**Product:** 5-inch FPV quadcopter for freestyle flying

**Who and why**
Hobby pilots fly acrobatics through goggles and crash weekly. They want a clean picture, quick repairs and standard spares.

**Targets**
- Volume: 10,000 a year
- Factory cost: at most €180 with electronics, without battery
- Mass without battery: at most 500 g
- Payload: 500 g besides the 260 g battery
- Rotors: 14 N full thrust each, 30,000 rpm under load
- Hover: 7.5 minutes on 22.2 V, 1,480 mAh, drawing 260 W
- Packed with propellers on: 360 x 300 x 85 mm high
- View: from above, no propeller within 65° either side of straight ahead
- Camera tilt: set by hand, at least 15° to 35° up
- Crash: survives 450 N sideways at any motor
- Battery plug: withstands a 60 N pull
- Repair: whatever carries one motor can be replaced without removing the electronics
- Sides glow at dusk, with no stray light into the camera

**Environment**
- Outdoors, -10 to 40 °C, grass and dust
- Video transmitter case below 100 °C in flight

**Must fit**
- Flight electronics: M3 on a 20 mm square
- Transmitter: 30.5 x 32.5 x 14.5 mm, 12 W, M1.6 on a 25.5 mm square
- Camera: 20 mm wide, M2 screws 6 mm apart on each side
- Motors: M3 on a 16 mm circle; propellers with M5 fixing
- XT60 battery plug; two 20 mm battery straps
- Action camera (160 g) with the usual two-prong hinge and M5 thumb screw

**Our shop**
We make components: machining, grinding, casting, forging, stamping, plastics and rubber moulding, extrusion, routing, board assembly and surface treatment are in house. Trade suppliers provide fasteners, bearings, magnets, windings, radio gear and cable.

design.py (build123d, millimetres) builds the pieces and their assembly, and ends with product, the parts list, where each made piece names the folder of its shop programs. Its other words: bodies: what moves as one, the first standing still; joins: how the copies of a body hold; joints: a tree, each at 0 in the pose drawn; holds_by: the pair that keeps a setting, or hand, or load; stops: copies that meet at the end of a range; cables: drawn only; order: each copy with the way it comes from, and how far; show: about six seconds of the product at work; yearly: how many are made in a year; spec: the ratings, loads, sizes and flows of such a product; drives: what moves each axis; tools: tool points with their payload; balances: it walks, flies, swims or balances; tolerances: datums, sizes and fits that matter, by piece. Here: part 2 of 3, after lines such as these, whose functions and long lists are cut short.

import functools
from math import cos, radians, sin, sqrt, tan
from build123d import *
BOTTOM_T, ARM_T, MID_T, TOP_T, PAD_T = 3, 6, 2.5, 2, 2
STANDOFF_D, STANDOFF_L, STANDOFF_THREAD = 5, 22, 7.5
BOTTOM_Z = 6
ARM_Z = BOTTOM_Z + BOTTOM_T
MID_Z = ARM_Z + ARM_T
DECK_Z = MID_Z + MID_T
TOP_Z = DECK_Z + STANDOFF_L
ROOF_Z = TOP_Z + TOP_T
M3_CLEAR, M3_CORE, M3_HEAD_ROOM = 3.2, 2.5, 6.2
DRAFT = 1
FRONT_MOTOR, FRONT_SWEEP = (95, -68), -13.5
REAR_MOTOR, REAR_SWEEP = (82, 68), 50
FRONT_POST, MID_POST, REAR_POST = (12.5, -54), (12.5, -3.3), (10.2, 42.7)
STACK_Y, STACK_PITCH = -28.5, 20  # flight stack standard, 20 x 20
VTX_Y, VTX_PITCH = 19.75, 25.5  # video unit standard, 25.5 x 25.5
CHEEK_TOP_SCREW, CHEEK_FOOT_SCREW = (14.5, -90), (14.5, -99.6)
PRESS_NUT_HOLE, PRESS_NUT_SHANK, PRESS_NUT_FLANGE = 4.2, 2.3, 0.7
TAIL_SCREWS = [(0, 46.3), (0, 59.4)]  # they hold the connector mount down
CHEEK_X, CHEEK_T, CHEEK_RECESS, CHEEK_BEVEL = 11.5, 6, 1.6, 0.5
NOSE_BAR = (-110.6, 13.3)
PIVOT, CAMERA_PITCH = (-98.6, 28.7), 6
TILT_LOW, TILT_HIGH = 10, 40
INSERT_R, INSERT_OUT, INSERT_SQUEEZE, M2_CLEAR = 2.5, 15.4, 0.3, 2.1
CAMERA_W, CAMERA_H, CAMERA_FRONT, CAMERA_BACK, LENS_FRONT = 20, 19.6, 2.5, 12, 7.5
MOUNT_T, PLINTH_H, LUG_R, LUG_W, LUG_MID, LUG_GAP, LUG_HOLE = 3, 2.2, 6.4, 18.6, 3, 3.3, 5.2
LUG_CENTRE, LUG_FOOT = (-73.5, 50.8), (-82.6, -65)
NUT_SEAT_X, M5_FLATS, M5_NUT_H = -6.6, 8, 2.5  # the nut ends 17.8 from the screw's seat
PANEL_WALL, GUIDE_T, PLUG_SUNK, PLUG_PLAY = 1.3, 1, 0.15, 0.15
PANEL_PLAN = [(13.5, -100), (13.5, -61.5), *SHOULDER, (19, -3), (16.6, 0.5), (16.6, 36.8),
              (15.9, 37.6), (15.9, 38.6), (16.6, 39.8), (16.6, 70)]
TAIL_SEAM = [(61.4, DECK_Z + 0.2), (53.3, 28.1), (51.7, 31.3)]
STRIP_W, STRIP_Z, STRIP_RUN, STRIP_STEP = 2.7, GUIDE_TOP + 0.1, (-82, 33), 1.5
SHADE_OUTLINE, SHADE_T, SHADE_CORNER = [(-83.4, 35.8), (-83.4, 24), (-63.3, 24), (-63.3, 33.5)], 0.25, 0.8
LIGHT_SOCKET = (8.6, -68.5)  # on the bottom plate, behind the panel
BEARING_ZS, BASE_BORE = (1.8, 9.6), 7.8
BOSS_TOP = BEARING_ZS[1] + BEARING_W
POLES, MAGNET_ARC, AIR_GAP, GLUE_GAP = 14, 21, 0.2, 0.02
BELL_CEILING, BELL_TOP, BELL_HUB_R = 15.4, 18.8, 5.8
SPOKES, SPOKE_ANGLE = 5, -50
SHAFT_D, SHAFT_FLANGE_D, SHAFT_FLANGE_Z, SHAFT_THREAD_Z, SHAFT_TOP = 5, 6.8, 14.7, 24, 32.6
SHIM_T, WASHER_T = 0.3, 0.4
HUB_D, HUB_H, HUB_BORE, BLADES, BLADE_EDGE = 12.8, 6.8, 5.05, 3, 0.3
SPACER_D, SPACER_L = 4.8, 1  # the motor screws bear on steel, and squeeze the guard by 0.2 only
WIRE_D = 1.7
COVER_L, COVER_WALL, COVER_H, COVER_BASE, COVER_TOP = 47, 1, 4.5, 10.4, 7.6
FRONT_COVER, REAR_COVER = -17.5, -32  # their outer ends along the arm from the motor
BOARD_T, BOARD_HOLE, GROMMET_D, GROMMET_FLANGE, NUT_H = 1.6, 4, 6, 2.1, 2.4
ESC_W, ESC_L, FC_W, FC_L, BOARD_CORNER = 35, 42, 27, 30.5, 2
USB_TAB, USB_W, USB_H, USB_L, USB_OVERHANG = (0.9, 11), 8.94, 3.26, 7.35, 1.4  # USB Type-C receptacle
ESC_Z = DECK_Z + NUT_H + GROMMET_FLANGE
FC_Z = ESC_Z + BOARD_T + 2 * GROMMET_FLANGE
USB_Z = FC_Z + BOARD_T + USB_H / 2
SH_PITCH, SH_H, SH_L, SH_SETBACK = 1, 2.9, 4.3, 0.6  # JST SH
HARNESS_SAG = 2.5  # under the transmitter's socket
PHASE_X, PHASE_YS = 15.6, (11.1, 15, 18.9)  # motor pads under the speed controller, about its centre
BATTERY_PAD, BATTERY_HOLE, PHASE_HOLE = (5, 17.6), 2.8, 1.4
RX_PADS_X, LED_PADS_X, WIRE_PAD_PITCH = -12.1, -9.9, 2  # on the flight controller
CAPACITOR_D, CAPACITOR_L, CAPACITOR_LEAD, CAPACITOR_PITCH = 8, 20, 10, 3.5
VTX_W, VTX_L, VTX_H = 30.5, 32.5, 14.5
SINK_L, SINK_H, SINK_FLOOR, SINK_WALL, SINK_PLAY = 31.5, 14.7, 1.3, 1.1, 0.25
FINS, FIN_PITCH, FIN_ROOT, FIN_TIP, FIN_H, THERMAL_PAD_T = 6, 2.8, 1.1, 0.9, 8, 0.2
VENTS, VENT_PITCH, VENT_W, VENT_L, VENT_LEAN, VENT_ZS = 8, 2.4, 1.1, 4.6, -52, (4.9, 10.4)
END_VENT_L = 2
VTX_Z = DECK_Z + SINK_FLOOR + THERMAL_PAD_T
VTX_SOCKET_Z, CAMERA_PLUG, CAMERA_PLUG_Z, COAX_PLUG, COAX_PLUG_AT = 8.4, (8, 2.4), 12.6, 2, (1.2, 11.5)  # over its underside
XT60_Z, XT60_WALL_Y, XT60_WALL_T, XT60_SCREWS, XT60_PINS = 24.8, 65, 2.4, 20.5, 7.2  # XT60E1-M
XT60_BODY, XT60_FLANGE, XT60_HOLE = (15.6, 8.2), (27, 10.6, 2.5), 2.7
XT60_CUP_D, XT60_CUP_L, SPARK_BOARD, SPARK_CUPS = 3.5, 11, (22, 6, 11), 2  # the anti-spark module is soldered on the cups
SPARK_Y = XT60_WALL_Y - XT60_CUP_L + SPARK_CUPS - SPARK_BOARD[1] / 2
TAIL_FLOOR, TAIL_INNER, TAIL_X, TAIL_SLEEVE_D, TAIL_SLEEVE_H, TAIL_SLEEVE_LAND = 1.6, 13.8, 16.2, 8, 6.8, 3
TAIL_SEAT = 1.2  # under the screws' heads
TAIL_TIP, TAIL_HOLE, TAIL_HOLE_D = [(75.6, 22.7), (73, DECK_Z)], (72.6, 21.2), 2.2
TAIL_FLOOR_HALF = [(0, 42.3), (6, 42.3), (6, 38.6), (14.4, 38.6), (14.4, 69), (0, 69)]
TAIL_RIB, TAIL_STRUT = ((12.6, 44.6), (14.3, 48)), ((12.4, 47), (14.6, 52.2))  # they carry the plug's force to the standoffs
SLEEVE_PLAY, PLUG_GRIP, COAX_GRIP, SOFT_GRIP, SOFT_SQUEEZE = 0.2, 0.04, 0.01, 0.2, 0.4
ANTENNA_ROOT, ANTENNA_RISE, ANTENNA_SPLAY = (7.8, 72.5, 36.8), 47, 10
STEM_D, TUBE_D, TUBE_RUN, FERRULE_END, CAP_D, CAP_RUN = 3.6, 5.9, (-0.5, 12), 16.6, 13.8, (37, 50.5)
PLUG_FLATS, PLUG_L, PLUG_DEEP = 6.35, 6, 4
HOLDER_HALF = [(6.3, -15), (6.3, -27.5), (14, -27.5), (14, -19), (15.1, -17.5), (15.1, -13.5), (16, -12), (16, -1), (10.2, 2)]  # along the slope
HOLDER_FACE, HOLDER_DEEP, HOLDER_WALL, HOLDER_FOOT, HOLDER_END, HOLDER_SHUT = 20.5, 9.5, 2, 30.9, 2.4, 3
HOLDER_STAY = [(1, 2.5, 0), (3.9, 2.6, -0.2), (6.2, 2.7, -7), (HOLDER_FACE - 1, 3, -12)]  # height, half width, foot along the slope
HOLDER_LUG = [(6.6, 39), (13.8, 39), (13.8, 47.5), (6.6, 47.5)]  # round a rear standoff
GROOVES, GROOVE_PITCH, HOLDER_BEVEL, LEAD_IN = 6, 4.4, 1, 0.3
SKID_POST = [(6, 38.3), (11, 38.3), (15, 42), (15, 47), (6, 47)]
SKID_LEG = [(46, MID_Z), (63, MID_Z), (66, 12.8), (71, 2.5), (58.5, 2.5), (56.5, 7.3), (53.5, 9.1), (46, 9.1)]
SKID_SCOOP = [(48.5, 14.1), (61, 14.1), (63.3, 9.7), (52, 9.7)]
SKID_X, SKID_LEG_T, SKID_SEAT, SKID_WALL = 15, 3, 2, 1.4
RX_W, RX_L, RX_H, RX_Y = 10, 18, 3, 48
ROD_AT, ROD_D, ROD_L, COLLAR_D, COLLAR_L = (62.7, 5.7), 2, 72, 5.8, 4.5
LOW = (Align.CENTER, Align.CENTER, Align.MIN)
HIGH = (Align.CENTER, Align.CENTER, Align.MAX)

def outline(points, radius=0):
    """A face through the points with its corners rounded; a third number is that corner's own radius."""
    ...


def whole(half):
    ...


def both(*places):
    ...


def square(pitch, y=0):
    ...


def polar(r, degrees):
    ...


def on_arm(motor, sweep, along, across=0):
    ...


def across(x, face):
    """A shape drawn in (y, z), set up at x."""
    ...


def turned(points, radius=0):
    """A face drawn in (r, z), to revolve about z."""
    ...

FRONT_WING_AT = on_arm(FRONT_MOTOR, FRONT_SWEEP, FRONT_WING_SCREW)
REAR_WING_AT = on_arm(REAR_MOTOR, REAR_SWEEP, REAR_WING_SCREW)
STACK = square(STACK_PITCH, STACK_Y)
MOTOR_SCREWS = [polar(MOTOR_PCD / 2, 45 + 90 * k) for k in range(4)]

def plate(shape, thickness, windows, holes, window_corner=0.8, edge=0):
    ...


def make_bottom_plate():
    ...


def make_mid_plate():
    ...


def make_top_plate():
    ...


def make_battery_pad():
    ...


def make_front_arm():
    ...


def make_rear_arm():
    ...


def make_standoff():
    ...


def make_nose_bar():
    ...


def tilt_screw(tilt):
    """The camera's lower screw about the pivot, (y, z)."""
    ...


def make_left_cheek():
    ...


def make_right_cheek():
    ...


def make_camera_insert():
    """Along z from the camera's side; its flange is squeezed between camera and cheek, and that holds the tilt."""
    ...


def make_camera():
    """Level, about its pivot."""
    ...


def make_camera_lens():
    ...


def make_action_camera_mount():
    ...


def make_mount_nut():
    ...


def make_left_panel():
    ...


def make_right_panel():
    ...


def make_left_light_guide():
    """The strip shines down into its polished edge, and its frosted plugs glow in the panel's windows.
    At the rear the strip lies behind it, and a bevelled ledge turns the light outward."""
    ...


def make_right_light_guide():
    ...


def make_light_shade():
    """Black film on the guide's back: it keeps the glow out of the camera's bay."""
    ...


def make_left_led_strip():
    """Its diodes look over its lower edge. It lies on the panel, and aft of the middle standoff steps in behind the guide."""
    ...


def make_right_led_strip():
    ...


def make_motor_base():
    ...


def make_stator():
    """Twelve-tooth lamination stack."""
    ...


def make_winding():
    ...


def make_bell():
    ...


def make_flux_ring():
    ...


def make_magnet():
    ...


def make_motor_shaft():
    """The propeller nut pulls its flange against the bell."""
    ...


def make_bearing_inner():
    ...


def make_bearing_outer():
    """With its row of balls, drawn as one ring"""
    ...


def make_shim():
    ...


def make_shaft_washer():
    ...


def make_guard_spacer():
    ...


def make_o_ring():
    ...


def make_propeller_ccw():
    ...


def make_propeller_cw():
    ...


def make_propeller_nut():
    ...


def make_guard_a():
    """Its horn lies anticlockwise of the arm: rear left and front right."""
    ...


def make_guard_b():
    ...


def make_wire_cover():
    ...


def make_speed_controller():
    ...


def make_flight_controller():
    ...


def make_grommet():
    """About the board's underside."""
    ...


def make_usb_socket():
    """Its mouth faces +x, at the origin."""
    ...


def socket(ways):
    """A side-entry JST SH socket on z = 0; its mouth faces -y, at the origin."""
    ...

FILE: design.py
def plug(ways):
    with BuildPart() as part:
        with Locations((0, 0, 0.5)):
            Box((ways + 0.8) * SH_PITCH + PLUG_GRIP, 3, 1.9, align=(Align.CENTER, Align.MIN, Align.MIN))
            Box((ways + 1.6) * SH_PITCH, 1.6, 2.3, align=(Align.CENTER, Align.MAX, Align.MIN))
    return part.part


def make_stack_socket():
    return socket(8)


def make_stack_plug():
    return plug(8)


def make_video_socket():
    return socket(6)


def make_video_plug():
    return plug(6)


def make_light_socket():
    return socket(2)


def make_light_plug():
    return plug(2)


def make_camera_plug():
    """Half of it lies in the transmitter, along +y."""
    width, height = CAMERA_PLUG
    with BuildPart() as part:
        Box(width + PLUG_GRIP, 4, height)
    return part.part


def make_antenna_plug():
    """Half of it lies in the transmitter, along z."""
    with BuildPart() as part:
        Cylinder((COAX_PLUG + COAX_GRIP) / 2, 4)
        chamfer(part.edges().filter_by(GeomType.CIRCLE), LEAD_IN)
    return part.part


def make_capacitor():
    """Along -z from its seal, the leads along +z."""
    with BuildPart() as part:
        Cylinder(CAPACITOR_D / 2, CAPACITOR_L, align=HIGH)
        fillet(part.edges().filter_by(GeomType.CIRCLE), 0.6)
        with Locations(*both((CAPACITOR_PITCH / 2, 0))):
            Box(0.8, 0.8, CAPACITOR_LEAD, align=LOW)
    return part.part


def make_transmitter():
    with BuildPart() as part:
        with BuildSketch():
            RectangleRounded(VTX_W, VTX_L, 2)
        extrude(amount=VTX_H)
        chamfer(part.edges().group_by(Axis.Z)[0], 0.5)
        with Locations(*square(VTX_PITCH)):
            Cylinder(0.8, 5, align=LOW, mode=Mode.SUBTRACT)
        with Locations((0, -VTX_L / 2, VTX_SOCKET_Z + 0.5)):  # sockets for the harness, the camera and the antennas
            Box(6.8 * SH_PITCH, 6, 1.9, align=LOW, mode=Mode.SUBTRACT)
        with Locations((0, -VTX_L / 2, CAMERA_PLUG_Z)):
            Box(CAMERA_PLUG[0], 4, CAMERA_PLUG[1], mode=Mode.SUBTRACT)
        with Locations(Plane.XZ.offset(-VTX_L / 2)), Locations(*both(COAX_PLUG_AT)):
            Cylinder(COAX_PLUG / 2, 4, mode=Mode.SUBTRACT)
    return part.part


def make_thermal_pad():
    return plate(outline(whole([(VTX_W / 2 - 0.5, -SINK_L / 2), (VTX_W / 2 - 0.5, SINK_L / 2)]), 1), THERMAL_PAD_T, [], {1.8: square(VTX_PITCH)})


def sink_profile():
    """A cradle whose walls stand in the wash; its fins reach through the mid plate into the open air."""
    inner = VTX_W / 2 + SINK_PLAY
    fin = [(FIN_ROOT / 2, 0), (FIN_TIP / 2, -FIN_H), (-FIN_TIP / 2, -FIN_H), (-FIN_ROOT / 2, 0)]
    fins = [(((FINS - 1) / 2 - k) * FIN_PITCH + x, z) for k in range(FINS // 2) for x, z in fin]
    return whole([(inner, SINK_FLOOR), (inner, SINK_H), (inner + SINK_WALL, SINK_H), (inner + SINK_WALL, 0), *fins])


def vent_places():
    """By their length: two rows of vents, and a short one in the corner at each end of a row."""
    (dy, dz), end = polar((VENT_L - END_VENT_L) / 2, VENT_LEAN), (VENTS + 1) / 2 * VENT_PITCH
    return {VENT_L: [((k - (VENTS - 1) / 2) * VENT_PITCH, z) for z in VENT_ZS for k in range(VENTS)],
            END_VENT_L: [(way * (end - dy), z - way * dz) for z in VENT_ZS for way in (1, -1)]}


def make_heat_sink():
    with BuildPart() as part:
        extrude(Plane.XZ * outline(sink_profile()), SINK_L / 2, both=True)
        with BuildSketch(Plane.YZ):
            for length, places in vent_places().items():
                with Locations(*places):
                    SlotOverall(length, VENT_W, rotation=VENT_LEAN)
        extrude(amount=VTX_W, both=True, mode=Mode.SUBTRACT)
        with Locations(*[(x, y, SINK_FLOOR) for x, y in square(VTX_PITCH)]):
            Hole(0.9)
    return part.part


def block(w, l, h):
    with BuildPart() as part:
        with BuildSketch():
            RectangleRounded(w, l, 1)
        extrude(amount=h)
    return part.part


def make_anti_spark_board():
    """It stands on the connector mount's floor."""
    with BuildPart() as part:
        add(block(*SPARK_BOARD))
        with Locations(Plane.XZ.offset(-SPARK_BOARD[1] / 2)), Locations(*both((XT60_PINS / 2, XT60_Z - DECK_Z - TAIL_FLOOR))):
            Cylinder(XT60_CUP_D / 2 + GLUE_GAP, 2 * SPARK_CUPS, mode=Mode.SUBTRACT)
    return part.part


def make_receiver():
    return block(RX_W, RX_L, RX_H)


# ---------------------------------------------------------------- tail
def xt60_sketch(play=0):
    """The square side is plus, the bevelled side minus."""
    w, h = XT60_BODY[0] / 2 + play, XT60_BODY[1] / 2 + play
    return outline([(w, -h), (2.6 - w, -h), (-w, 2.6 - h), (-w, h - 2.6), (2.6 - w, h), (w, h)], 0.5)


def make_battery_connector():
    """Along z, the flange's face at the origin."""
    with BuildPart() as part:
        with BuildSketch():
            RectangleRounded(*XT60_FLANGE[:2], 3)
        extrude(amount=-XT60_FLANGE[2])
        extrude(Pos(0, 0, -7) * xt60_sketch(), 16.5)
        extrude(Pos(0, 0, 1.8) * xt60_sketch(-0.8), 8, mode=Mode.SUBTRACT)
        with Locations(*[(x, y, -XT60_CUP_L) for x, y in both((XT60_PINS / 2, 0))]):
            Cylinder(XT60_CUP_D / 2, 19.5, align=LOW)
        with Locations(*both((XT60_SCREWS / 2, 0))):
            Cylinder(1.25, XT60_FLANGE[2], align=HIGH, mode=Mode.SUBTRACT)
    return part.part


def tail_cheek_inside():
    """The left cheek's inner face, which leans by the draft."""
    return Plane((TAIL_INNER, 0, DECK_Z), z_dir=(1, 0, -tan(radians(DRAFT))))


def make_connector_mount():
    """It slides over the rear standoffs, and two screws hold its floor to the mid plate; the antenna holder rests on its struts."""
    lap, bore = PANEL_PLAN[-1][0] - PANEL_WALL - 0.15, (STANDOFF_D + SLEEVE_PLAY) / 2
    ridge = [(53.5, 30.7), *TAIL_TIP]
    w, sill = XT60_BODY[0] / 2 + 0.15, XT60_Z - XT60_BODY[1] / 2 - 0.15
    with BuildPart() as part:
        extrude(across(lap, outline([(50, DECK_Z), (50, 28.5), (52, 30.8), *ridge])), TAIL_INNER - lap)
        extrude(across(lap, outline([*[(y + 0.4, z) for y, z in ((TAIL_SEAM[0][0], DECK_Z), TAIL_SEAM[1])], (52.4, 30.7), *ridge])), TAIL_X - lap)
        split(bisect_by=tail_cheek_inside())
        extrude(across(TAIL_X, outline([(55.5, 26.5), (57.5, 24.2), (67, 24.2), (63.5, 26.2)])), -0.6, taper=35, mode=Mode.SUBTRACT)
        with Locations(Plane.YZ.offset(TAIL_X)), Locations(TAIL_HOLE):
            Hole(TAIL_HOLE_D / 2, 3)
        extrude(Pos(0, 0, DECK_Z) * outline(TAIL_FLOOR_HALF), TAIL_FLOOR)
        with BuildSketch(Plane.XY.offset(DECK_Z)):
            with Locations(REAR_POST):
                Circle(TAIL_SLEEVE_D / 2)
        extrude(amount=TAIL_SLEEVE_H, taper=DRAFT)
        for ((x0, y0), (x1, y1)), height in ((TAIL_RIB, TAIL_SLEEVE_H - 0.2), (TAIL_STRUT, HOLDER_FOOT + SOFT_SQUEEZE - DECK_Z)):
            extrude(Pos(0, 0, DECK_Z) * outline([(x0, y0), (x1, y0), (x1, y1), (x0, y1)]), height, taper=DRAFT)
        with Locations((*REAR_POST, DECK_Z + TAIL_SLEEVE_LAND)):
            Cylinder(bore, TAIL_SLEEVE_LAND, align=HIGH, mode=Mode.SUBTRACT)
            Cone(bore, bore + 0.15, TAIL_SLEEVE_H, align=LOW, mode=Mode.SUBTRACT)
        mirror(about=Plane.YZ)
        with Locations(*[(x, y, DECK_Z + TAIL_FLOOR) for x, y in TAIL_SCREWS]):
            CounterBoreHole(M3_CLEAR / 2, M3_HEAD_ROOM / 2, TAIL_FLOOR - TAIL_SEAT, TAIL_FLOOR)
        with BuildPart():
            with BuildSketch(Plane.XY.offset(DECK_Z)):
                with Locations((0, XT60_WALL_Y + XT60_WALL_T / 2)):
                    Rectangle(2 * TAIL_INNER + 1.2, XT60_WALL_T + 0.1)
            extrude(amount=XT60_Z + XT60_FLANGE[1] / 2 - 1 - DECK_Z, taper=0.55)
            extrude(Plane.XZ.offset(-XT60_WALL_Y + 1) * outline(whole([(w, sill), (w + 0.2, sill + 11)])), -XT60_WALL_T - 2, mode=Mode.SUBTRACT)
            with Locations(Plane.XZ.offset(-XT60_WALL_Y)), Locations(*both((XT60_SCREWS / 2, XT60_Z))):
                Cylinder(XT60_HOLE / 2, 3 * XT60_WALL_T, mode=Mode.SUBTRACT)
    return part.part


SLOPE = Location((0, *ANTENNA_ROOT[1:]), (ANTENNA_RISE, 0, 0))  # the antenna holder's frame: y up the slope, z square to it


def antenna_plane(side):
    """In the holder's frame, z along an antenna."""
    return Plane((side * ANTENNA_ROOT[0], 0, 0), x_dir=(*polar(1, -side * ANTENNA_SPLAY), 0), z_dir=(*polar(1, 90 - side * ANTENNA_SPLAY), 0))


def holder_end():
    """The holder's upper end face, which leans by 3 degrees."""
    return Plane((0, HOLDER_END, 0), x_dir=(1, 0, 0), z_dir=(0, 1, tan(radians(HOLDER_SHUT))))


def holder_pins():
    """The core pins for the bores that grip the antennas and the standoffs; each leaves a lead-in at its mouth."""
    tubes = [(antenna_plane(side).offset(TUBE_RUN[1]).location, STEM_D, TUBE_RUN[1] - TUBE_RUN[0]) for side in (1, -1)]
    lugs = [(SLOPE.inverse() * Pos(*at, HOLDER_FOOT) * Rot(180, 0, 0), STANDOFF_D, TOP_Z - HOLDER_FOOT) for at in both(REAR_POST)]
    for mouth, d, depth in tubes + lugs:
        r = (d - SOFT_GRIP) / 2
        profile = turned([(0, -depth - 0.2), (r, -depth - 0.2), (r, -2 * LEAD_IN), (r + LEAD_IN, 0), (r + LEAD_IN, 6), (0, 6)])
        yield mouth * Solid.revolve(profile, 360, Axis.Z)


def holder_body():
    level, under, inner = SLOPE.inverse(), HOLDER_FACE - HOLDER_DEEP, HOLDER_HALF[4][0] - HOLDER_WALL
    with BuildPart() as part:
        extrude(Pos(0, 0, HOLDER_FACE) * outline(whole(HOLDER_HALF)), -HOLDER_DEEP, taper=DRAFT)
        pocket = whole([(4.5, -20), (4.5, -17.5), (inner - 1, -17.5), (inner, -13), (inner, -2.5), (9.5, -0.8)])
        extrude(Pos(0, 0, under) * outline(pocket), HOLDER_DEEP - HOLDER_WALL, taper=DRAFT, mode=Mode.SUBTRACT)  # for a satellite receiver
        with Locations((0, -5, HOLDER_FACE)), GridLocations(GROOVE_PITCH, 1, GROOVES, 1):
            Box(0.5, 17, 0.5, rotation=(0, 45, 0), mode=Mode.SUBTRACT)
        with Locations(*[(x, y, HOLDER_FACE) for x, y in both(HOLDER_HALF[6])]):
            Box(HOLDER_BEVEL * sqrt(2), 30, HOLDER_BEVEL * sqrt(2), rotation=(0, 45, 0), mode=Mode.SUBTRACT)
        for side in (1, -1):
            seat = Location((side * ANTENNA_ROOT[0], 0, 0), (0, 0, -side * ANTENNA_SPLAY))
            loft([seat * Pos(0, 0, z) * outline(whole([(x, y), (x, 4)])) for z, x, y in HOLDER_STAY], ruled=True)  # stay down to the tube
        split(bisect_by=holder_end(), keep=Keep.BOTTOM)
        for side in (1, -1):
            with Locations(antenna_plane(side).offset(TUBE_RUN[0])):
                Cylinder(TUBE_D / 2, TUBE_RUN[1] - TUBE_RUN[0], align=LOW)
            lug = [(side * x, y) for x, y in HOLDER_LUG]
            extrude(level * Pos(0, 0, HOLDER_FOOT) * outline(lug), TOP_Z - 0.1 - HOLDER_FOOT)
        with Locations(level * Pos(0, 48, HOLDER_FOOT)):
            Box(40, 26, 10, align=HIGH, mode=Mode.SUBTRACT)
    return part.part


def make_antenna_holder():
    with BuildPart() as part:
        add(holder_body())
        add(list(holder_pins()), mode=Mode.SUBTRACT)
    return part.part


def make_antenna():
    """Along z."""
    stem, cap = STEM_D / 2, CAP_D / 2
    with BuildPart() as part:
        revolve(turned([(0, TUBE_RUN[0] - PLUG_DEEP), (stem, TUBE_RUN[0] - PLUG_DEEP), (stem, TUBE_RUN[1]), (2.4, TUBE_RUN[1]), (2.4, FERRULE_END), (stem, FERRULE_END + 0.5),
                        (stem, CAP_RUN[0] - 1.2), (3, CAP_RUN[0]), (cap, CAP_RUN[0], 1.6), (cap, CAP_RUN[1], 1.6), (0, CAP_RUN[1])]))
    return part.part


def make_antenna_connector():
    """Along -z from its mouth."""
    with BuildPart() as part:
        with BuildSketch():
            RegularPolygon(PLUG_FLATS / 2, 6, major_radius=False)
        extrude(amount=-PLUG_L)
        Cylinder((STEM_D - PLUG_GRIP) / 2, PLUG_DEEP, align=HIGH, mode=Mode.SUBTRACT)
    return part.part


def skid_leg_inside():
    """The left leg's inner face, which leans by the draft."""
    return Plane((SKID_X - SKID_LEG_T, 0, MID_Z), z_dir=(1, 0, tan(radians(DRAFT))))


def make_tail_skid():
    tray, floor = RX_W / 2 + 0.2, MID_Z - RX_H - 1.6
    front, back = RX_Y - RX_L / 2 - 0.2, RX_Y + RX_L / 2 + 0.2
    with BuildPart() as half:
        extrude(across(SKID_X, outline(SKID_LEG)), -SKID_LEG_T)
        split(bisect_by=skid_leg_inside())
        extrude(across(SKID_X, outline(SKID_SCOOP)), -1.2, taper=40, mode=Mode.SUBTRACT)
        with Locations(Plane.YZ.offset(SKID_X)), Locations(ROD_AT):
            Cone(COLLAR_D / 2, COLLAR_D / 2 - 1.1, COLLAR_L, align=LOW)
            Cylinder((ROD_D - SOFT_GRIP) / 2, 2 * SKID_X, mode=Mode.SUBTRACT)
        extrude(Pos(0, 0, MID_Z) * outline(SKID_POST), BOTTOM_Z - MID_Z, taper=DRAFT)
        with BuildSketch(Plane.XY.offset(MID_Z - SKID_SEAT)):
            with Locations(REAR_POST):
                Circle(M3_HEAD_ROOM / 2)
        extrude(amount=BOTTOM_Z - MID_Z, taper=-DRAFT / 2, mode=Mode.SUBTRACT)
        with Locations((*REAR_POST, MID_Z)):
            Hole(M3_CLEAR / 2)
        mirror(about=Plane.YZ)
        wall = SKID_WALL
        extrude(Pos(0, 0, MID_Z) * outline(whole([(tray + wall, front - wall), (tray + wall, back + wall)])), floor - wall - MID_Z, taper=DRAFT)  # receiver tray
        extrude(Pos(0, 0, floor) * outline(whole([(tray, front), (tray, back)])), MID_Z - floor, taper=-DRAFT, mode=Mode.SUBTRACT)
        extrude(Pos(0, back, floor + 0.6) * outline(whole([(3.2, -1), (3.2, 3)])), MID_Z, taper=-DRAFT, mode=Mode.SUBTRACT)  # for the aerial's lead and a press nut
    return half.part


def make_receiver_aerial():
    with BuildPart() as part:
        Cylinder(ROD_D / 2, ROD_L)
        fillet(part.edges().filter_by(GeomType.CIRCLE), 0.6)
    return part.part


# ---------------------------------------------------------------- screws and nuts
def screw(d, length, head_d, head_h, key, button=True):
    """Its bearing face at the origin, the shank toward -z."""
    with BuildPart() as part:
        with BuildSketch(Plane.XZ):
            with BuildLine():
                Polyline((0.62 * key, head_h), (0, head_h), (0, -length), (0.38 * d, -length), (d / 2, 0.12 * d - length), (d / 2, 0),
                         (head_d / 2, 0), (head_d / 2, 0.25))
                if button:
                    RadiusArc((head_d / 2, 0.25), (0.62 * key, head_h), -0.5 * head_d)
                else:
                    Polyline((head_d / 2, 0.25), (head_d / 2, head_h - 0.15), (head_d / 2 - 0.15, head_h), (0.62 * key, head_h))
            make_face()
        revolve(axis=Axis.Z)
        with BuildSketch(Plane.XY.offset(head_h)):
            RegularPolygon(key / 2, 6, major_radius=False)
        extrude(amount=-0.6 * head_h, mode=Mode.SUBTRACT)
    return part.part


def make_m3_screw(length):
    return screw(3, length, 5.7, 1.65, 2)


def make_shaft_screw():
    return screw(2.5, 5, 4.7, 1.4, 1.5)


def make_camera_screw():
    return screw(2, 8, 3.5, 1.3, 1.3)


def make_transmitter_screw():
    return screw(1.6, 6, 3, 1.6, 1.5, button=False)


def make_stack_lock_nut():
    height = NUT_H + 1.6
    with BuildPart() as part:
        with BuildSketch():
            RegularPolygon(2.75, 6, major_radius=False, rotation=30)
        extrude(amount=NUT_H)
        revolve(turned([(0, NUT_H), (2.6, NUT_H), (2.6, height, 0.6), (0, height)]))
        Cylinder(1.5, height, align=LOW, mode=Mode.SUBTRACT)
    return part.part


def make_press_nut(flange=PRESS_NUT_FLANGE):
    r, foot = PRESS_NUT_HOLE / 2, -PRESS_NUT_SHANK
    with BuildPart() as part:
        revolve(turned([(1.5, foot), (r - LEAD_IN, foot), (r, foot + LEAD_IN), (r, 0), (2.8, 0), (2.8, flange), (1.5, flange)]))
    return part.part


def make_stack_nut():
    """A press nut whose tall flange spaces the speed controller off the mid plate."""
    return make_press_nut(NUT_H)

# ---------------------------------------------------------------- the craft
# Rotors: place, the arm's heading, spin seen from above, a blade's heading, the cover's outer end
ROTORS = {"front left": (FRONT_MOTOR, FRONT_SWEEP, 1, 22, FRONT_COVER),
          "rear right": ((-REAR_MOTOR[0], REAR_MOTOR[1]), 180 - REAR_SWEEP, 1, 37, REAR_COVER),
          "front right": ((-FRONT_MOTOR[0], FRONT_MOTOR[1]), 180 - FRONT_SWEEP, -1, 41, FRONT_COVER),
          "rear left": (REAR_MOTOR, REAR_SWEEP, -1, 81, REAR_COVER)}
MOTORS = [Location((*at, MID_Z), (0, 0, heading)) for at, heading, *_ in ROTORS.values()]
BELLS = [Location((*at, MID_Z), (0, 0, SPOKE_ANGLE)) for at, *_ in ROTORS.values()]
PROPELLERS = [Location((*at, MID_Z + BELL_TOP + HUB_H / 2), (0, 0, blade)) for at, _, _, blade, _ in ROTORS.values()]
CAMERA = Location((0, *PIVOT), (-TILT_LOW, 0, 0))
XT60 = Location((0, XT60_WALL_Y, XT60_Z), (-90, 0, 0))
OVER = Rot(180, 0, 0)
ESC_SOCKET = Pos(0, STACK_Y - ESC_L / 2 + SH_SETBACK, ESC_Z + BOARD_T)
FC_SOCKET = Pos(0, STACK_Y - FC_L / 2 + SH_SETBACK, FC_Z + BOARD_T)
VIDEO_SOCKET = Location((0, STACK_Y + FC_L / 2 - SH_SETBACK, FC_Z + BOARD_T), (0, 0, 180))
VTX_SOCKET = Pos(0, VTX_Y - VTX_L / 2, VTX_Z + VTX_SOCKET_Z)
LIGHT_SOCKETS = [Pos(*at, ARM_Z) for at in both(LIGHT_SOCKET)]
SHADE_X = PANEL_PLAN[0][0] - PANEL_WALL - GUIDE_T - SHADE_T / 2
RX_Z = MID_Z - RX_H - 1.6


def sideways(side, x, y, z):
    return Location((side * x, y, z), (0, side * 90, 0))


def insert_place(side):
    slot = Vector(0, *tilt_screw((TILT_LOW + TILT_HIGH) / 2)).normalized()
    out = Vector(side, 0, 0)
    return Plane((side * CAMERA_W / 2, *PIVOT), x_dir=(-slot).cross(out), z_dir=out).location


if __name__ == "__main__":
    front_arm, rear_arm, standoff = make_front_arm(), make_rear_arm(), make_standoff()
    base, stator, winding, bell, flux_ring = make_motor_base(), make_stator(), make_winding(), make_bell(), make_flux_ring()
    magnet, shaft, inner, outer = make_magnet(), make_motor_shaft(), make_bearing_inner(), make_bearing_outer()
    shim, washer, o_ring, shaft_screw = make_shim(), make_shaft_washer(), make_o_ring(), make_shaft_screw()
    ccw, cw, propeller_nut = make_propeller_ccw(), make_propeller_cw(), make_propeller_nut()
    guard_a, guard_b, cover = make_guard_a(), make_guard_b(), make_wire_cover()
    insert, antenna, grommet, press_nut = make_camera_insert(), make_antenna(), make_grommet(), make_press_nut()
    stack_socket, stack_plug, stack_nut, lock_nut = make_stack_socket(), make_stack_plug(), make_stack_nut(), make_stack_lock_nut()
    m3x5, m3x6, m3x8, m3x10, m3x12, m3x16, m3x30 = map(make_m3_screw, (5, 6, 8, 10, 12, 16, 30))
    m2x8, m16x6, antenna_connector = make_camera_screw(), make_transmitter_screw(), make_antenna_connector()
    shade, light_socket, light_plug = make_light_shade(), make_light_socket(), make_light_plug()
    spacer, video_plug, antenna_plug = make_guard_spacer(), make_video_plug(), make_antenna_plug()
    assembly = Compound(children=[
        Pos(0, 0, BOTTOM_Z) * make_bottom_plate(),  # Bottom plate-1
        Pos(0, 0, MID_Z) * make_mid_plate(),  # Mid plate-1
        Pos(0, 0, TOP_Z) * make_top_plate(),  # Top plate-1
        Pos(0, 0, ROOF_Z) * make_battery_pad(),  # Battery pad-1
        *[place * front_arm for place in (Pos(0, 0, ARM_Z), Location((0, 0, MID_Z), (0, 180, 0)))],  # Front arm
        *[place * rear_arm for place in (Pos(0, 0, ARM_Z), Location((0, 0, MID_Z), (0, 180, 0)))],  # Rear arm
        *[Pos(*at, DECK_Z) * standoff for at in both(FRONT_POST, MID_POST, REAR_POST)],  # Standoff
        *[Pos(*at, DECK_Z) * press_nut for at in both(FRONT_WING_AT, REAR_WING_AT)],  # Press nut
        *[Pos(*at, MID_Z) * OVER * press_nut for at in TAIL_SCREWS],  # Press nut
        *[Pos(*at, DECK_Z + TAIL_SEAT) * m3x5 for at in TAIL_SCREWS],  # Tail screw, locking patch
        *[Pos(*at, BOTTOM_Z) * OVER * m3x12 for at in both(FRONT_WING_AT, REAR_WING_AT)],  # Wing screw, thread lock
        *[Pos(*at, BOTTOM_Z) * OVER * m3x16 for at in both(FRONT_POST, MID_POST)],  # Arm screw, thread lock
        *[Pos(*at, BOTTOM_Z) * OVER * m3x30 for at in STACK],  # Stack screw
        *[Pos(*at, BOTTOM_Z) * OVER * m3x6 for at in both(CHEEK_FOOT_SCREW)],  # Cheek screw, thread lock
        *[Pos(*at, ROOF_Z) * m3x8 for at in both(MID_POST, REAR_POST)],  # Top screw, thread lock
        *[Pos(*at, ROOF_Z + MOUNT_T) * m3x8 for at in both(CHEEK_TOP_SCREW, FRONT_POST)],  # Top screw, thread lock
        *[sideways(side, CHEEK_X + CHEEK_T, *NOSE_BAR) * m3x12 for side in (1, -1)],  # Nose screw, thread lock
        *[motor * Pos(*at, -ARM_T - SPACER_L) * OVER * m3x10 for motor in MOTORS for at in MOTOR_SCREWS],  # Motor screw, thread lock
        *[motor * Pos(*at, -ARM_T - SPACER_L) * spacer for motor in MOTORS for at in MOTOR_SCREWS],  # Guard spacer
        *[Pos(*at, MID_Z - SKID_SEAT) * OVER * m3x10 for at in both(REAR_POST)],  # Skid screw, thread lock
        Pos() * make_left_cheek(),  # Left cheek-1
        Pos() * make_right_cheek(),  # Right cheek-1
        sideways(1, -CHEEK_X, *NOSE_BAR) * make_nose_bar(),  # Nose bar-1
        *[insert_place(side) * insert for side in (1, -1)],  # Camera insert
        CAMERA * make_camera(),  # Camera-1
        CAMERA * Location((0, 1.4 - LENS_FRONT, -CAMERA_PITCH / 2), (90, 0, 0)) * make_camera_lens(),  # Camera lens-1
        *[CAMERA * sideways(side, INSERT_OUT - INSERT_SQUEEZE, 0, z) * m2x8 for side in (1, -1) for z in (0, -CAMERA_PITCH)],  # Camera screw, thread lock
        Pos() * make_action_camera_mount(),  # Action camera mount-1
        Location((NUT_SEAT_X, *LUG_CENTRE), (0, -90, 90)) * make_mount_nut(),  # Mount nut-1
        Pos() * make_left_panel(),  # Left panel-1
        Pos() * make_right_panel(),  # Right panel-1
        Pos() * make_left_light_guide(),  # Left light guide-1
        Pos() * make_right_light_guide(),  # Right light guide-1
        Pos() * make_left_led_strip(),  # Left LED strip-1
        Pos() * make_right_led_strip(),  # Right LED strip-1
        *[across(side * SHADE_X - SHADE_T / 2, shade) for side in (1, -1)],  # Light shade
        *[place * light_socket for place in LIGHT_SOCKETS],  # Light socket
        *[place * light_plug for place in LIGHT_SOCKETS],  # Light plug
        *[motor * base for motor in MOTORS],  # Motor base
        *[motor * stator for motor in MOTORS],  # Stator
        *[motor * winding for motor in MOTORS],  # Stator winding
        *[motor * Pos(0, 0, z) * outer for motor in MOTORS for z in BEARING_ZS],  # Bearing outer ring
        *[motor * Pos(0, 0, z) * inner for motor in MOTORS for z in BEARING_ZS],  # Bearing inner ring
        *[place * bell for place in BELLS],  # Bell
        *[place * flux_ring for place in BELLS],  # Flux ring
        *[place * Rot(0, 0, 360 / POLES * k - MAGNET_ARC / 2) * magnet for place in BELLS for k in range(POLES)],  # Magnet
        *[place * shaft for place in BELLS],  # Motor shaft
        *[place * Pos(0, 0, BOSS_TOP) * shim for place in BELLS],  # Shim
        *[place * Pos(0, 0, (BOSS_TOP + SHIM_T + SHAFT_FLANGE_Z) / 2) * o_ring for place in BELLS],  # O-ring
        *[place * Pos(0, 0, BEARING_ZS[0] - WASHER_T) * washer for place in BELLS],  # Shaft washer
        *[place * Pos(0, 0, BEARING_ZS[0] - WASHER_T) * OVER * shaft_screw for place in BELLS],  # Shaft screw, thread lock
        *[place * ccw for place in PROPELLERS[:2]],  # Propeller CCW
        *[place * cw for place in PROPELLERS[2:]],  # Propeller CW
        *[place * Pos(0, 0, BELL_TOP + HUB_H) * Rot(0, 0, 30) * propeller_nut for place in BELLS],  # Propeller nut
        *[motor * Pos(0, 0, -MID_Z) * guard_b for motor in MOTORS[:2]],  # Motor guard B
        *[motor * Pos(0, 0, -MID_Z) * guard_a for motor in MOTORS[2:]],  # Motor guard A
        *[motor * Pos(rotor[4], 0, 0) * cover for motor, rotor in zip(MOTORS, ROTORS.values())],  # Wire cover
        *[Pos(*at, DECK_Z) * stack_nut for at in STACK],  # Stack nut
        *[Pos(*at, z) * grommet for z in (ESC_Z, FC_Z) for at in STACK],  # Grommet
        *[Pos(*at, FC_Z + BOARD_T + GROMMET_FLANGE) * lock_nut for at in STACK],  # Stack lock nut
        Pos(0, STACK_Y, ESC_Z) * make_speed_controller(),  # Speed controller-1
        Pos(0, STACK_Y, FC_Z) * make_flight_controller(),  # Flight controller-1
        Pos(FC_W / 2 + USB_TAB[0] + USB_OVERHANG, STACK_Y, USB_Z) * make_usb_socket(),  # USB socket-1
        *[place * stack_socket for place in (ESC_SOCKET, FC_SOCKET)],  # Stack socket
        *[place * stack_plug for place in (ESC_SOCKET, FC_SOCKET)],  # Stack plug
        VIDEO_SOCKET * make_video_socket(),  # Video socket-1
        *[place * video_plug for place in (VIDEO_SOCKET, VTX_SOCKET)],  # Video plug
        Pos(0, VTX_Y - VTX_L / 2, VTX_Z + CAMERA_PLUG_Z) * make_camera_plug(),  # Camera plug-1
        *[Location((x, VTX_Y + VTX_L / 2, VTX_Z + z), (90, 0, 0)) * antenna_plug for x, z in both(COAX_PLUG_AT)],  # Antenna plug
        Location((0, STACK_Y - ESC_L / 2 + 3 - CAPACITOR_LEAD, ESC_Z - 0.4), (-90, 0, 0)) * make_capacitor(),  # Capacitor-1
        Pos(0, VTX_Y, DECK_Z) * make_heat_sink(),  # Heat sink-1
        Pos(0, VTX_Y, DECK_Z + SINK_FLOOR) * make_thermal_pad(),  # Thermal pad-1
        Pos(0, VTX_Y, VTX_Z) * make_transmitter(),  # Video transmitter-1
        *[Pos(*at, MID_Z) * OVER * m16x6 for at in square(VTX_PITCH, VTX_Y)],  # Transmitter screw, thread lock
        Pos(0, SPARK_Y, DECK_Z + TAIL_FLOOR) * make_anti_spark_board(),  # Anti-spark board-1
        Pos() * make_connector_mount(),  # Connector mount-1
        XT60 * make_battery_connector(),  # Battery connector-1
        *[XT60 * Pos(*at, XT60_WALL_T) * shaft_screw for at in both((XT60_SCREWS / 2, 0))],  # Connector screw, locking patch
        SLOPE * make_antenna_holder(),  # Antenna holder-1
        *[SLOPE * antenna_plane(side).location * antenna for side in (1, -1)],  # Video antenna
        *[SLOPE * antenna_plane(side).offset(TUBE_RUN[0]).location * antenna_connector for side in (1, -1)],  # Antenna connector
        Pos() * make_tail_skid(),  # Tail skid-1
        Pos(0, RX_Y, RX_Z) * make_receiver(),  # Receiver-1
        sideways(1, 0, *ROD_AT) * make_receiver_aerial(),  # Receiver aerial-1
    ])


def made(folder, material, finish, **more):
    return {"folder": folder, "material": material, "finish": finish, **more}


def bought(name, material, finish, grams, **more):
    return {"bought": name, "material": material, "finish": finish, "grams": grams, **more}


def steel(name):
    return {"bought": name, "finish": "stainless steel"}


def thread(male, d, pitch, start, end):
    return {"male": male, "d": d, "pitch": pitch, "from": list(start), "to": list(end)}


def pillar_threads(length):
    return [thread(False, 3, 0.5, (0, 0, a), (0, 0, b)) for a, b in ((0, STANDOFF_THREAD), (length, length - STANDOFF_THREAD))]


def copies(name, count, group=0):
    """The names of that many copies, or of the same number further on."""
    return [f"{name}-{group * count + k + 1}" for k in range(count)]


def put(names, way=(0, 0, 1), travel=40):
    return {"put": names if isinstance(names, list) else [names], "from": list(way), "travel": travel}


def lead(d, colour, *points, start=None, end=None, first="frame"):
    """A cable through the points, each met in the direction of its neighbours."""
    spots = [Vector(p) for p in points]
    ways = [(b - a).normalized() for a, b in zip(spots, spots[1:])]
    ways = [Vector(start or ways[0]), *(a + b for a, b in zip(ways, ways[1:])), Vector(end or ways[-1])]
    bodies = [first] + ["frame"] * (len(spots) - 1)
    return {"d": d, "finish": f"{colour} rubber", "through": [[body, list(p), list(way.normalized())] for body, p, way in zip(bodies, spots, ways)]}


def motor_leads(side):
    """Three 20 AWG wires a motor: from the winding, under the cover, clear of the plate's edge, to the pads under the speed controller."""
    for motor, sweep, cover, arch, end in ((FRONT_MOTOR, FRONT_SWEEP, FRONT_COVER, [(-70.5, 4.8)], -1),
                                           (REAR_MOTOR, REAR_SWEEP, REAR_COVER, [(-87, 4.3)], 1)):
        for k, pad in enumerate(PHASE_YS):
            run = [(-8, 3.45), (-15, 2.6), (cover - 6, 2.4), (cover - COVER_L + 7, 2), (cover - COVER_L + 1, 2.35), *arch]
            points = [(*on_arm(motor, sweep, along, end * (k - 1) * (WIRE_D + 0.05)), MID_Z + z) for along, z in run]
            points.append((PHASE_X, STACK_Y + end * pad, ESC_Z - WIRE_D / 2))
            yield lead(WIRE_D, "black", *[(side * x, y, z) for x, y, z in points])


def battery_lead(side, colour):
    """14 AWG: from the anti-spark module, over the transmitter and under the rear strap, to the speed controller."""
    x, (pad_x, pad_y), bend = side * XT60_PINS / 2, BATTERY_PAD, 10.2
    start, low, high = SPARK_Y - SPARK_BOARD[1] / 2, DECK_Z + TAIL_FLOOR + SPARK_BOARD[2] - 1.8, VTX_Z + VTX_H + 2.2
    run, drop, near = sqrt((high - low) * (4 * bend - high + low)), STACK_Y + pad_y, bend * (1 - cos(radians(45)))
    climb = Vector(0, -(bend - (high - low) / 2), run / 2).normalized()
    through = [((x, start, low), FORE), ((x, start - run / 2, (low + high) / 2), climb), ((x, start - run, high), FORE),
               ((side * pad_x, drop + bend, high), FORE), ((side * pad_x, drop + near, high - near), Vector(0, -1, -1).normalized()),
               ((side * pad_x, drop, high - bend), DOWN), ((side * pad_x, drop, ESC_Z + BOARD_T), DOWN)]
    return {"d": 3.3, "finish": f"{colour} rubber", "through": [["frame", list(at), list(way)] for at, way in through]}


def harnesses():
    """Speed controller to flight controller, and flight controller to video transmitter; the second sags, so that the board floats."""
    low, high, video, vtx = (tuple((place * Pos(0, -1.6, 1.6)).position) for place in (ESC_SOCKET, FC_SOCKET, VIDEO_SOCKET, VTX_SOCKET))
    for k, colour in enumerate(("red", "black", "white", "white", "white", "white", "yellow", "grey")):
        x, turn = (k - 3.5) * SH_PITCH, (high[2] - low[2]) / 2
        yield lead(0.7, colour, (x, *low[1:]), (x, low[1] - turn, low[2] + turn), (x, low[1], high[2]), (x, *high[1:]), start=FORE, end=AFT)
    for k, colour in enumerate(("red", "black", "white", "grey", "brown", "yellow")):
        x = (2.5 - k) * SH_PITCH
        yield lead(0.7, colour, (x, *video[1:]), (x, (video[1] + vtx[1]) / 2 + 0.5, vtx[2] - HARNESS_SAG), (x, *vtx[1:]), start=AFT, end=AFT)


def signal_leads():
    """Camera, antennas and receiver; the loop in the nose lets the camera tilt."""
    fc_top, vtx_front, vtx_back = FC_Z + BOARD_T, VTX_Y - VTX_L / 2, VTX_Y + VTX_L / 2
    back = CAMERA * Pos(0, CAMERA_BACK, 0)
    yield lead(1.6, "black", tuple(back.position), (1.5, -82.5, 26), (6.5, -73, 27), (4.5, -68, 28.5), (-4.5, -64, 32.5), (-6, -60.5, 34.5),
               (-4, -53.5, 36), (0, -46.5, 36), (0, -30, 36), (0, -12, 35.5), (0, vtx_front - 2, VTX_Z + CAMERA_PLUG_Z),
               start=(0, *polar(1, -TILT_LOW)), end=AFT, first="camera")
    for side in (1, -1):
        stem = SLOPE * antenna_plane(side).location
        root, way = (stem * Pos(0, 0, TUBE_RUN[0] - PLUG_L)).position, (stem * Pos(0, 0, -1)).position - stem.position
        yield lead(1.1, "black", tuple(root), (side * 6.2, 65.5, 30.8), (side * 3.6, 57, 31.3), (side * COAX_PLUG_AT[0], 50, 31.2),
                   (side * COAX_PLUG_AT[0], vtx_back + 2, VTX_Z + COAX_PLUG_AT[1]), start=tuple(way), end=FORE)
    for k, colour in enumerate(("red", "black", "white", "yellow")):
        x, z, y = 0.75 * (k % 2), 0.75 * (k // 2), STACK_Y + (k - 1.5) * WIRE_PAD_PITCH
        yield lead(0.7, colour, (RX_PADS_X, y, fc_top), (RX_PADS_X + 0.2 + x, y + 1.5, 35 - z), (-11.2 + x, STACK_Y + 7.5, 37.3 - z),
                   (-9.9 + x, -15, 37.3 - z), (-9 + x, -4, 36.9 - z), (-9.8 + x, 12, 35.9 - z), (-9.8 + x, 33.6, 35.9 - z),
                   (-9.2 + x, 37 - z / 2, 34.5 - z / 2), (-8.5 + x, 38.4 - z, 30.9), (-3.2 + x, 40.2 - z, 21.5), (-2.4 + x, 40.8 - z, RX_Z + RX_H), start=UP, end=DOWN)
    yield lead(0.8, "black", (0, RX_Y + RX_L / 2, RX_Z + 1.8), (0, ROD_AT[0] - 1.8, RX_Z + 0.3), (0, ROD_AT[0], ROD_AT[1] + ROD_D / 2), start=AFT, end=DOWN)


def light_leads():
    """From the flight controller to a socket in the nose; each strip's own lead has a plug, and slack to hold the panel 30 away."""
    fc_top, (x, mouth), pins = FC_Z + BOARD_T, LIGHT_SOCKET, ARM_Z + 1.6
    strip_x = PANEL_PLAN[0][0] - PANEL_WALL - GUIDE_T - 0.35
    for k, (side, colour) in enumerate(((-1, "red"), (-1, "black"), (1, "red"), (1, "black"))):
        y, lane, pin = STACK_Y + (k - 1.5) * WIRE_PAD_PITCH, 0.8 * k - 6.1, side * (k % 2 - 0.5) * SH_PITCH
        down = [(3.2 + pin, -56.5, 30.5), (x - 1.2 + pin, -60.2, 23), (x + pin, -60.3, 14.4), (x + pin, -61.5, 11.5), (x + pin, mouth + SH_L, pins)]
        yield lead(0.7, colour, (LED_PADS_X, y, fc_top), (LED_PADS_X + 1.1, y - 0.9, 32.4), (lane - 0.4, y - 4.5, 33.8), (lane, -46, 33.3),
                   *[(side * u, *rest) for u, *rest in down], start=UP, end=FORE)
        loop = [(x + pin, mouth - 1.6, pins), (x + pin, -78, 12.5), (x + 0.6 + pin, -80, 18.5), (x + 0.8 + pin, -73, 22), (x + 0.9 + pin, -66, 24.5),
                (x + 1.1 + pin, -65, 30.5), (strip_x, -67.5 - pin, STRIP_Z + STRIP_W / 2)]
        yield lead(0.7, colour, *[(side * u, *rest) for u, *rest in loop], start=FORE, end=UP)


def rotor_copies(k):
    singles = ("Bell", "Flux ring", "Motor shaft", "Shim", "O-ring", "Shaft washer", "Shaft screw, thread lock", "Propeller nut")
    return [*(f"{name}-{k + 1}" for name in singles), *copies("Magnet", POLES, k), *copies("Bearing inner ring", 2, k), PROPELLER_COPIES[k]]


def motor_joins(k):
    n = k + 1
    yield from ([name, f"Motor base-{n}", "press"] for name in [f"Stator-{n}", *copies("Bearing outer ring", 2, k)])
    yield from ([name, f"Flux ring-{n}", "glue"] for name in [f"Bell-{n}", *copies("Magnet", POLES, k)])
    yield [f"Motor shaft-{n}", f"Bell-{n}", "press"]
    yield from ([name, GUARD_COPIES[k], "press"] for name in copies("Guard spacer", 4, k))
    yield [f"Wire cover-{n}", ARM_COPIES[k], "glue"]


def motor_steps(k):
    """Each bell is spun and balanced to G6.3 (0.03 g mm) with epoxy putty between its magnets before it goes on; the putty is left out"""
    n = k + 1
    lower, upper = zip(copies("Bearing outer ring", 2, k), copies("Bearing inner ring", 2, k))
    yield {"group": f"bell {n}", "steps": [{"put": [f"Bell-{n}"]}, put(f"Motor shaft-{n}", DOWN), put(f"Flux ring-{n}", DOWN),
                                           put(copies("Magnet", POLES, k), DOWN), put(f"O-ring-{n}", DOWN), put(f"Shim-{n}", DOWN)]}
    yield {"group": f"retainer {n}", "steps": [{"put": [f"Shaft screw, thread lock-{n}"]}, put(f"Shaft washer-{n}")]}
    yield {"group": f"motor {n}", "steps": [{"put": [f"Motor base-{n}"]}, put(list(lower), DOWN), put(list(upper)),
                                            put([f"Stator-{n}", f"Stator winding-{n}"]), put(f"@bell {n}"), put(f"@retainer {n}", DOWN)]}
    yield {"group": f"guard {n}", "steps": [{"put": [GUARD_COPIES[k]]}, put(copies("Guard spacer", 4, k))]}
    yield from (put(f"@motor {n}"), put(f"@guard {n}", DOWN), put(copies("Motor screw, thread lock", 4, k), DOWN), put(f"Wire cover-{n}"))


def side_steps(side, name, n):
    """The panel comes in over the motor wires, drops behind them and snaps home."""
    out, back = (side, 0, 0), (-side, 0, 0)
    bar = [put("Nose bar-1", back)] if side == 1 else []
    cage = [{"group": f"{name} cage", "steps": [{"put": [f"{name} cheek-1"]}, put(f"Camera insert-{n}", back)]}, put(f"@{name} cage", out),
            put(f"Cheek screw, thread lock-{n}", DOWN), *bar, put(f"Nose screw, thread lock-{n}", out, 15)]
    panel = [{"group": f"{name} side", "steps": [{"put": [f"{name} panel-1"]}, put(f"{name} light guide-1", back), put(f"{name} LED strip-1", back),
                                                 put(f"Light shade-{n}", back)]},
             {"put": [f"Light plug-{n}"], "path": [[0, -4, 0], [0, 0, 3], [side * 30, 0, 0]]},
             {"put": [f"@{name} side"], "path": [[side * 4.8, 0, 0], [0, 0, 3.5], [side * 10, 0, 0], [0, 0, 42]]}]
    return cage, panel


def antenna_steps(side, n):
    way = Plane(SLOPE * antenna_plane(side).location).z_dir
    return put(f"Video antenna-{n}", way), put(f"Antenna connector-{n}", -way, 6)


UP, DOWN, FORE, AFT, LEFT, RIGHT = (0, 0, 1), (0, 0, -1), (0, -1, 0), (0, 1, 0), (1, 0, 0), (-1, 0, 0)
ARM_COPIES = ["Front arm-1", "Rear arm-2", "Front arm-2", "Rear arm-1"]
GUARD_COPIES = copies("Motor guard B", 2) + copies("Motor guard A", 2)
TRANSMITTER_PLUGS = ["Video plug-2", "Camera plug-1", *copies("Antenna plug", 2)]
PROPELLER_COPIES = copies("Propeller CCW", 2) + copies("Propeller CW", 2)
(LEFT_CAGE, LEFT_PANEL), (RIGHT_CAGE, RIGHT_PANEL) = side_steps(1, "Left", 1), side_steps(-1, "Right", 2)
CARBON, BLACK, PINK, GUNMETAL = "#38393b plastic", "#303032 plastic", "#f0559a plastic", "#3c3d40 anodised aluminium"
CAMERA_NAME = "FPV camera, 4K, 155 degrees, 20 mm"
STATOR_NAME = "wound brushless motor stator 2207, 12 slots, 1750 KV, 6S"

product = {
    "name": "5-inch FPV quadcopter",
    "yearly": 10000,
    "pieces": {
        "Bottom plate": made("bottom_plate", "phenolic laminate", CARBON),
        "Mid plate": made("mid_plate", "phenolic laminate", CARBON),
        "Top plate": made("top_plate", "phenolic laminate", CARBON),
        "Front arm": made("front_arm", "phenolic laminate", CARBON),
        "Rear arm": made("rear_arm", "phenolic laminate", CARBON),
        "Battery pad": made("battery_pad", "rubber EPDM", "#48484a rubber"),
        "Standoff": made("standoff", "aluminium 6061-T6", GUNMETAL, threads=pillar_threads(STANDOFF_L)),
        "Nose bar": made("nose_bar", "aluminium 6061-T6", "#58595c anodised aluminium", threads=pillar_threads(2 * CHEEK_X)),
        "Left cheek": made("left_cheek", "aluminium 7075-T6", "#4c4c4f anodised aluminium"),
        "Right cheek": made("right_cheek", "aluminium 7075-T6", "#4c4c4f anodised aluminium"),
        "Camera insert": made("camera_insert", "silicone", "black rubber"),
        "Action camera mount": made("action_camera_mount", "TPU", BLACK),
        "Left panel": made("left_panel", "PC-ABS", BLACK),
        "Right panel": made("right_panel", "PC-ABS", BLACK),
        "Left light guide": made("left_light_guide", "SAN", PINK),
        "Right light guide": made("right_light_guide", "SAN", PINK),
        "Light shade": made("light_shade", "PET", BLACK),
        "Motor base": made("motor_base", "aluminium 7075-T6", "#232325 anodised aluminium"),
        "Bell": made("bell", "aluminium 7075-T6", GUNMETAL),
        "Flux ring": made("flux_ring", "free-cutting steel 11SMnPb30", "zinc steel"),
        "Motor shaft": made("motor_shaft", "titanium grade 2", "titanium"),
        "Propeller CCW": made("propeller_ccw", "PC", "#9c9ca1 plastic"),
        "Propeller CW": made("propeller_cw", "PC", "#9c9ca1 plastic"),
        "Motor guard A": made("motor_guard_a", "TPU", PINK),
        "Motor guard B": made("motor_guard_b", "TPU", PINK),
        "Wire cover": made("wire_cover", "PC", "#66666a plastic"),
        "Speed controller": made("speed_controller", "FR4", "#18181a plastic"),
        "Flight controller": made("flight_controller", "FR4", "#18181a plastic"),
        "Heat sink": made("heat_sink", "aluminium 6063-T6", GUNMETAL),
        "Connector mount": made("connector_mount", "ABS", BLACK),
        "Antenna holder": made("antenna_holder", "TPU", BLACK),
        "Tail skid": made("tail_skid", "TPU", BLACK),
        "Stator": bought(STATOR_NAME, "electrical steel", "#3d8a3d paint", 7.5),
        "Stator winding": bought(STATOR_NAME, "copper", "copper", 5),
        "Magnet": bought("arc magnet N52H, 7 x 4.3 x 1.2", "neodymium", "nickel", 0.28),  # north and south inward by turns
        "Bearing inner ring": {"bought": "BEARING 684"},
        "Bearing outer ring": {"bought": "BEARING 684"},
        "Shim": bought("shim washer 4 x 5.6 x 0.3", "brass", "brass", 0.03),
        "Shaft washer": bought("washer 2.6 x 5.6 x 0.4", "brass", "brass", 0.07),
        "Guard spacer": bought("spacer ring 3.2 x 4.8 x 1", "stainless steel", "stainless steel", 0.08),
        "Mount nut": steel("ISO4035 M5"),
        "O-ring": {"bought": "ORING 4x1"},
        "Propeller nut": bought("flanged nylon-insert lock nut M5", "aluminium", GUNMETAL, 0.7, threads=[thread(False, 5, 0.8, (0, 0, 0), (0, 0, 6.8))]),
        "Press nut": bought("knurled press nut M3 for carbon plate", "stainless steel", "blackened steel", 0.2,
                            threads=[thread(False, 3, 0.5, (0, 0, -PRESS_NUT_SHANK), (0, 0, PRESS_NUT_FLANGE))]),
        "Stack nut": bought("knurled press-in spacer nut M3 x 2.4 for carbon plate", "stainless steel", "stainless steel", 0.45,
                            threads=[thread(False, 3, 0.5, (0, 0, -PRESS_NUT_SHANK), (0, 0, NUT_H))]),
        "Tail screw, locking patch": steel("ISO7380 M3x5"),
        "Cheek screw, thread lock": steel("ISO7380 M3x6"),
        "Top screw, thread lock": steel("ISO7380 M3x8"),
        "Motor screw, thread lock": steel("ISO7380 M3x10"),
        "Skid screw, thread lock": steel("ISO7380 M3x10"),
        "Wing screw, thread lock": steel("ISO7380 M3x12"),
        "Nose screw, thread lock": steel("ISO7380 M3x12"),
        "Arm screw, thread lock": steel("ISO7380 M3x16"),
        "Stack screw": steel("ISO7380 M3x30"),
        "Shaft screw, thread lock": steel("ISO7380 M2.5x5"),
        "Connector screw, locking patch": steel("ISO7380 M2.5x5"),
        "Transmitter screw, thread lock": steel("ISO4762 M1.6x6"),
        "Camera screw, thread lock": bought("button head screw M2x8", "stainless steel", "stainless steel", 0.25, threads=[thread(True, 2, 0.4, (0, 0, 0), (0, 0, -8))]),
        "Stack lock nut": {"bought": "ISO10511 M3"},
        "Grommet": bought("silicone grommet M3 for flight stacks", "silicone", "#d8402e rubber", 0.1),
        "Camera": bought(CAMERA_NAME, "aluminium", "#222224 paint", 7.3,
                         threads=[thread(False, 2, 0.4, (side * CAMERA_W / 2, 0, z), (side * (CAMERA_W / 2 - 3.5), 0, z)) for side in (1, -1) for z in (0, -CAMERA_PITCH)]),
        "Camera lens": bought(CAMERA_NAME, "glass", "#4a4d55 plastic", 1),
        "Video transmitter": bought("digital video transmitter 5.8 GHz, 22.2 V 12 W", "aluminium", "#55353f paint", 28,
                                    threads=[thread(False, 1.6, 0.35, (*at, 0), (*at, 5)) for at in square(VTX_PITCH)]),
        "Video antenna": bought("5.8 GHz circular antenna on a coaxial stem", "ABS", BLACK, 4),
        "Antenna connector": bought("coaxial antenna connector on a lead", "brass", "nickel", 1.2),
        "Receiver": bought("2.4 GHz control receiver, 5 V 0.1 A", "FR4", "#1d2f55 plastic", 1),
        "Receiver aerial": bought("2.4 GHz T antenna", "PVC", BLACK, 1),
        "Left LED strip": bought("flexible side-emitting LED strip 2.7 x 120 mm, pink, 5 V 0.5 W, left", "polyimide", "#1e1e20 plastic", 0.5),
        "Right LED strip": bought("flexible side-emitting LED strip 2.7 x 120 mm, pink, 5 V 0.5 W, right", "polyimide", "#1e1e20 plastic", 0.5),
        "USB socket": bought("USB-C receptacle, 16 pins", "stainless steel", "stainless steel", 0.8),
        "Stack socket": bought("JST SH socket, 8 pins", "PA6", "#eee8d8 plastic", 0.2),
        "Stack plug": bought("JST SH plug, 8 pins", "PA6", "white plastic", 0.15),
        "Video socket": bought("JST SH socket, 6 pins", "PA6", "#eee8d8 plastic", 0.15),
        "Video plug": bought("JST SH plug, 6 pins", "PA6", "white plastic", 0.1),
        "Light socket": bought("JST SH wire-to-wire socket, 2 pins", "PA6", "#303032 plastic", 0.06),
        "Light plug": bought("JST SH plug, 2 pins", "PA6", "#303032 plastic", 0.04),
        "Camera plug": bought("micro-coaxial plug of the camera's cable", "PA6", "nickel", 0.2),
        "Antenna plug": bought("U.FL coaxial plug", "brass", "nickel", 0.05),
        "Thermal pad": bought("graphite thermal pad 0.2 mm", "graphite", "#505054 plastic", 0.25),
        "Capacitor": bought("low-ESR electrolytic capacitor 470 uF 35 V", "aluminium", "#1c2340 plastic", 1.7),
        "Anti-spark board": bought("anti-spark module for XT60, 6S, 80 A lasting, 160 A for 10 s", "FR4", "black rubber", 4.5),
        "Battery connector": bought("XT60E1-M battery connector, 60 A", "PA6", BLACK, 5,
                                    threads=[thread(False, 2.5, 0.45, (*at, 0), (*at, -XT60_FLANGE[2])) for at in both((XT60_SCREWS / 2, 0))]),
    },
    "bodies": {"frame": ["Bottom plate-1"], "camera": ["Camera-1", "Camera lens-1", *copies("Camera screw, thread lock", 4)],
               **{f"{name} rotor": rotor_copies(k) for k, name in enumerate(ROTORS)}},

    # Glue is epoxy in the bells, silicone under the capacitor, and solvent cement round the light guides' plugs only: their webs lie dry, and pipe the light
    "joins": [*(join for k in range(4) for join in motor_joins(k)),
              *([name, "Mid plate-1", "press"] for name in copies("Press nut", 6) + copies("Stack nut", 4)),
              *([f"{side} {name}-1", f"{side} panel-1", "glue"] for side in ("Left", "Right") for name in ("light guide", "LED strip")),
              ["Light shade-1", "Left light guide-1", "glue"], ["Light shade-2", "Right light guide-1", "glue"],
              *([f"{side} panel-1", f"Standoff-{n + k}", "snap"] for n, side in ((1, "Left"), (2, "Right")) for k in (0, 2, 4)),
              *(["Antenna holder-1", post, "press"] for post in copies("Standoff", 2, 2)),
              *([name, "Antenna holder-1", "press"] for name in copies("Video antenna", 2)),
              *([f"Antenna connector-{n}", f"Video antenna-{n}", "press"] for n in (1, 2)),
              ["Battery pad-1", "Top plate-1", "glue"], ["Receiver-1", "Tail skid-1", "glue"], ["Receiver aerial-1", "Tail skid-1", "press"],
              ["Anti-spark board-1", "Battery connector-1", "solder"], ["Capacitor-1", "Mid plate-1", "glue"], ["Mount nut-1", "Action camera mount-1", "press"],
              *(join for n in (1, 2) for join in ([f"Light socket-{n}", "Bottom plate-1", "glue"], [f"Light plug-{n}", f"Light socket-{n}", "press"])),
              *([name, "Video transmitter-1", "press"] for name in TRANSMITTER_PLUGS),
              *([name, "Speed controller-1", "solder"] for name in ("Stack socket-1", "Capacitor-1")),
              *([name, "Flight controller-1", "solder"] for name in ("Stack socket-2", "Video socket-1", "USB socket-1")),
              ["Stack plug-1", "Stack socket-1", "press"], ["Stack plug-2", "Stack socket-2", "press"], ["Video plug-1", "Video socket-1", "press"]],
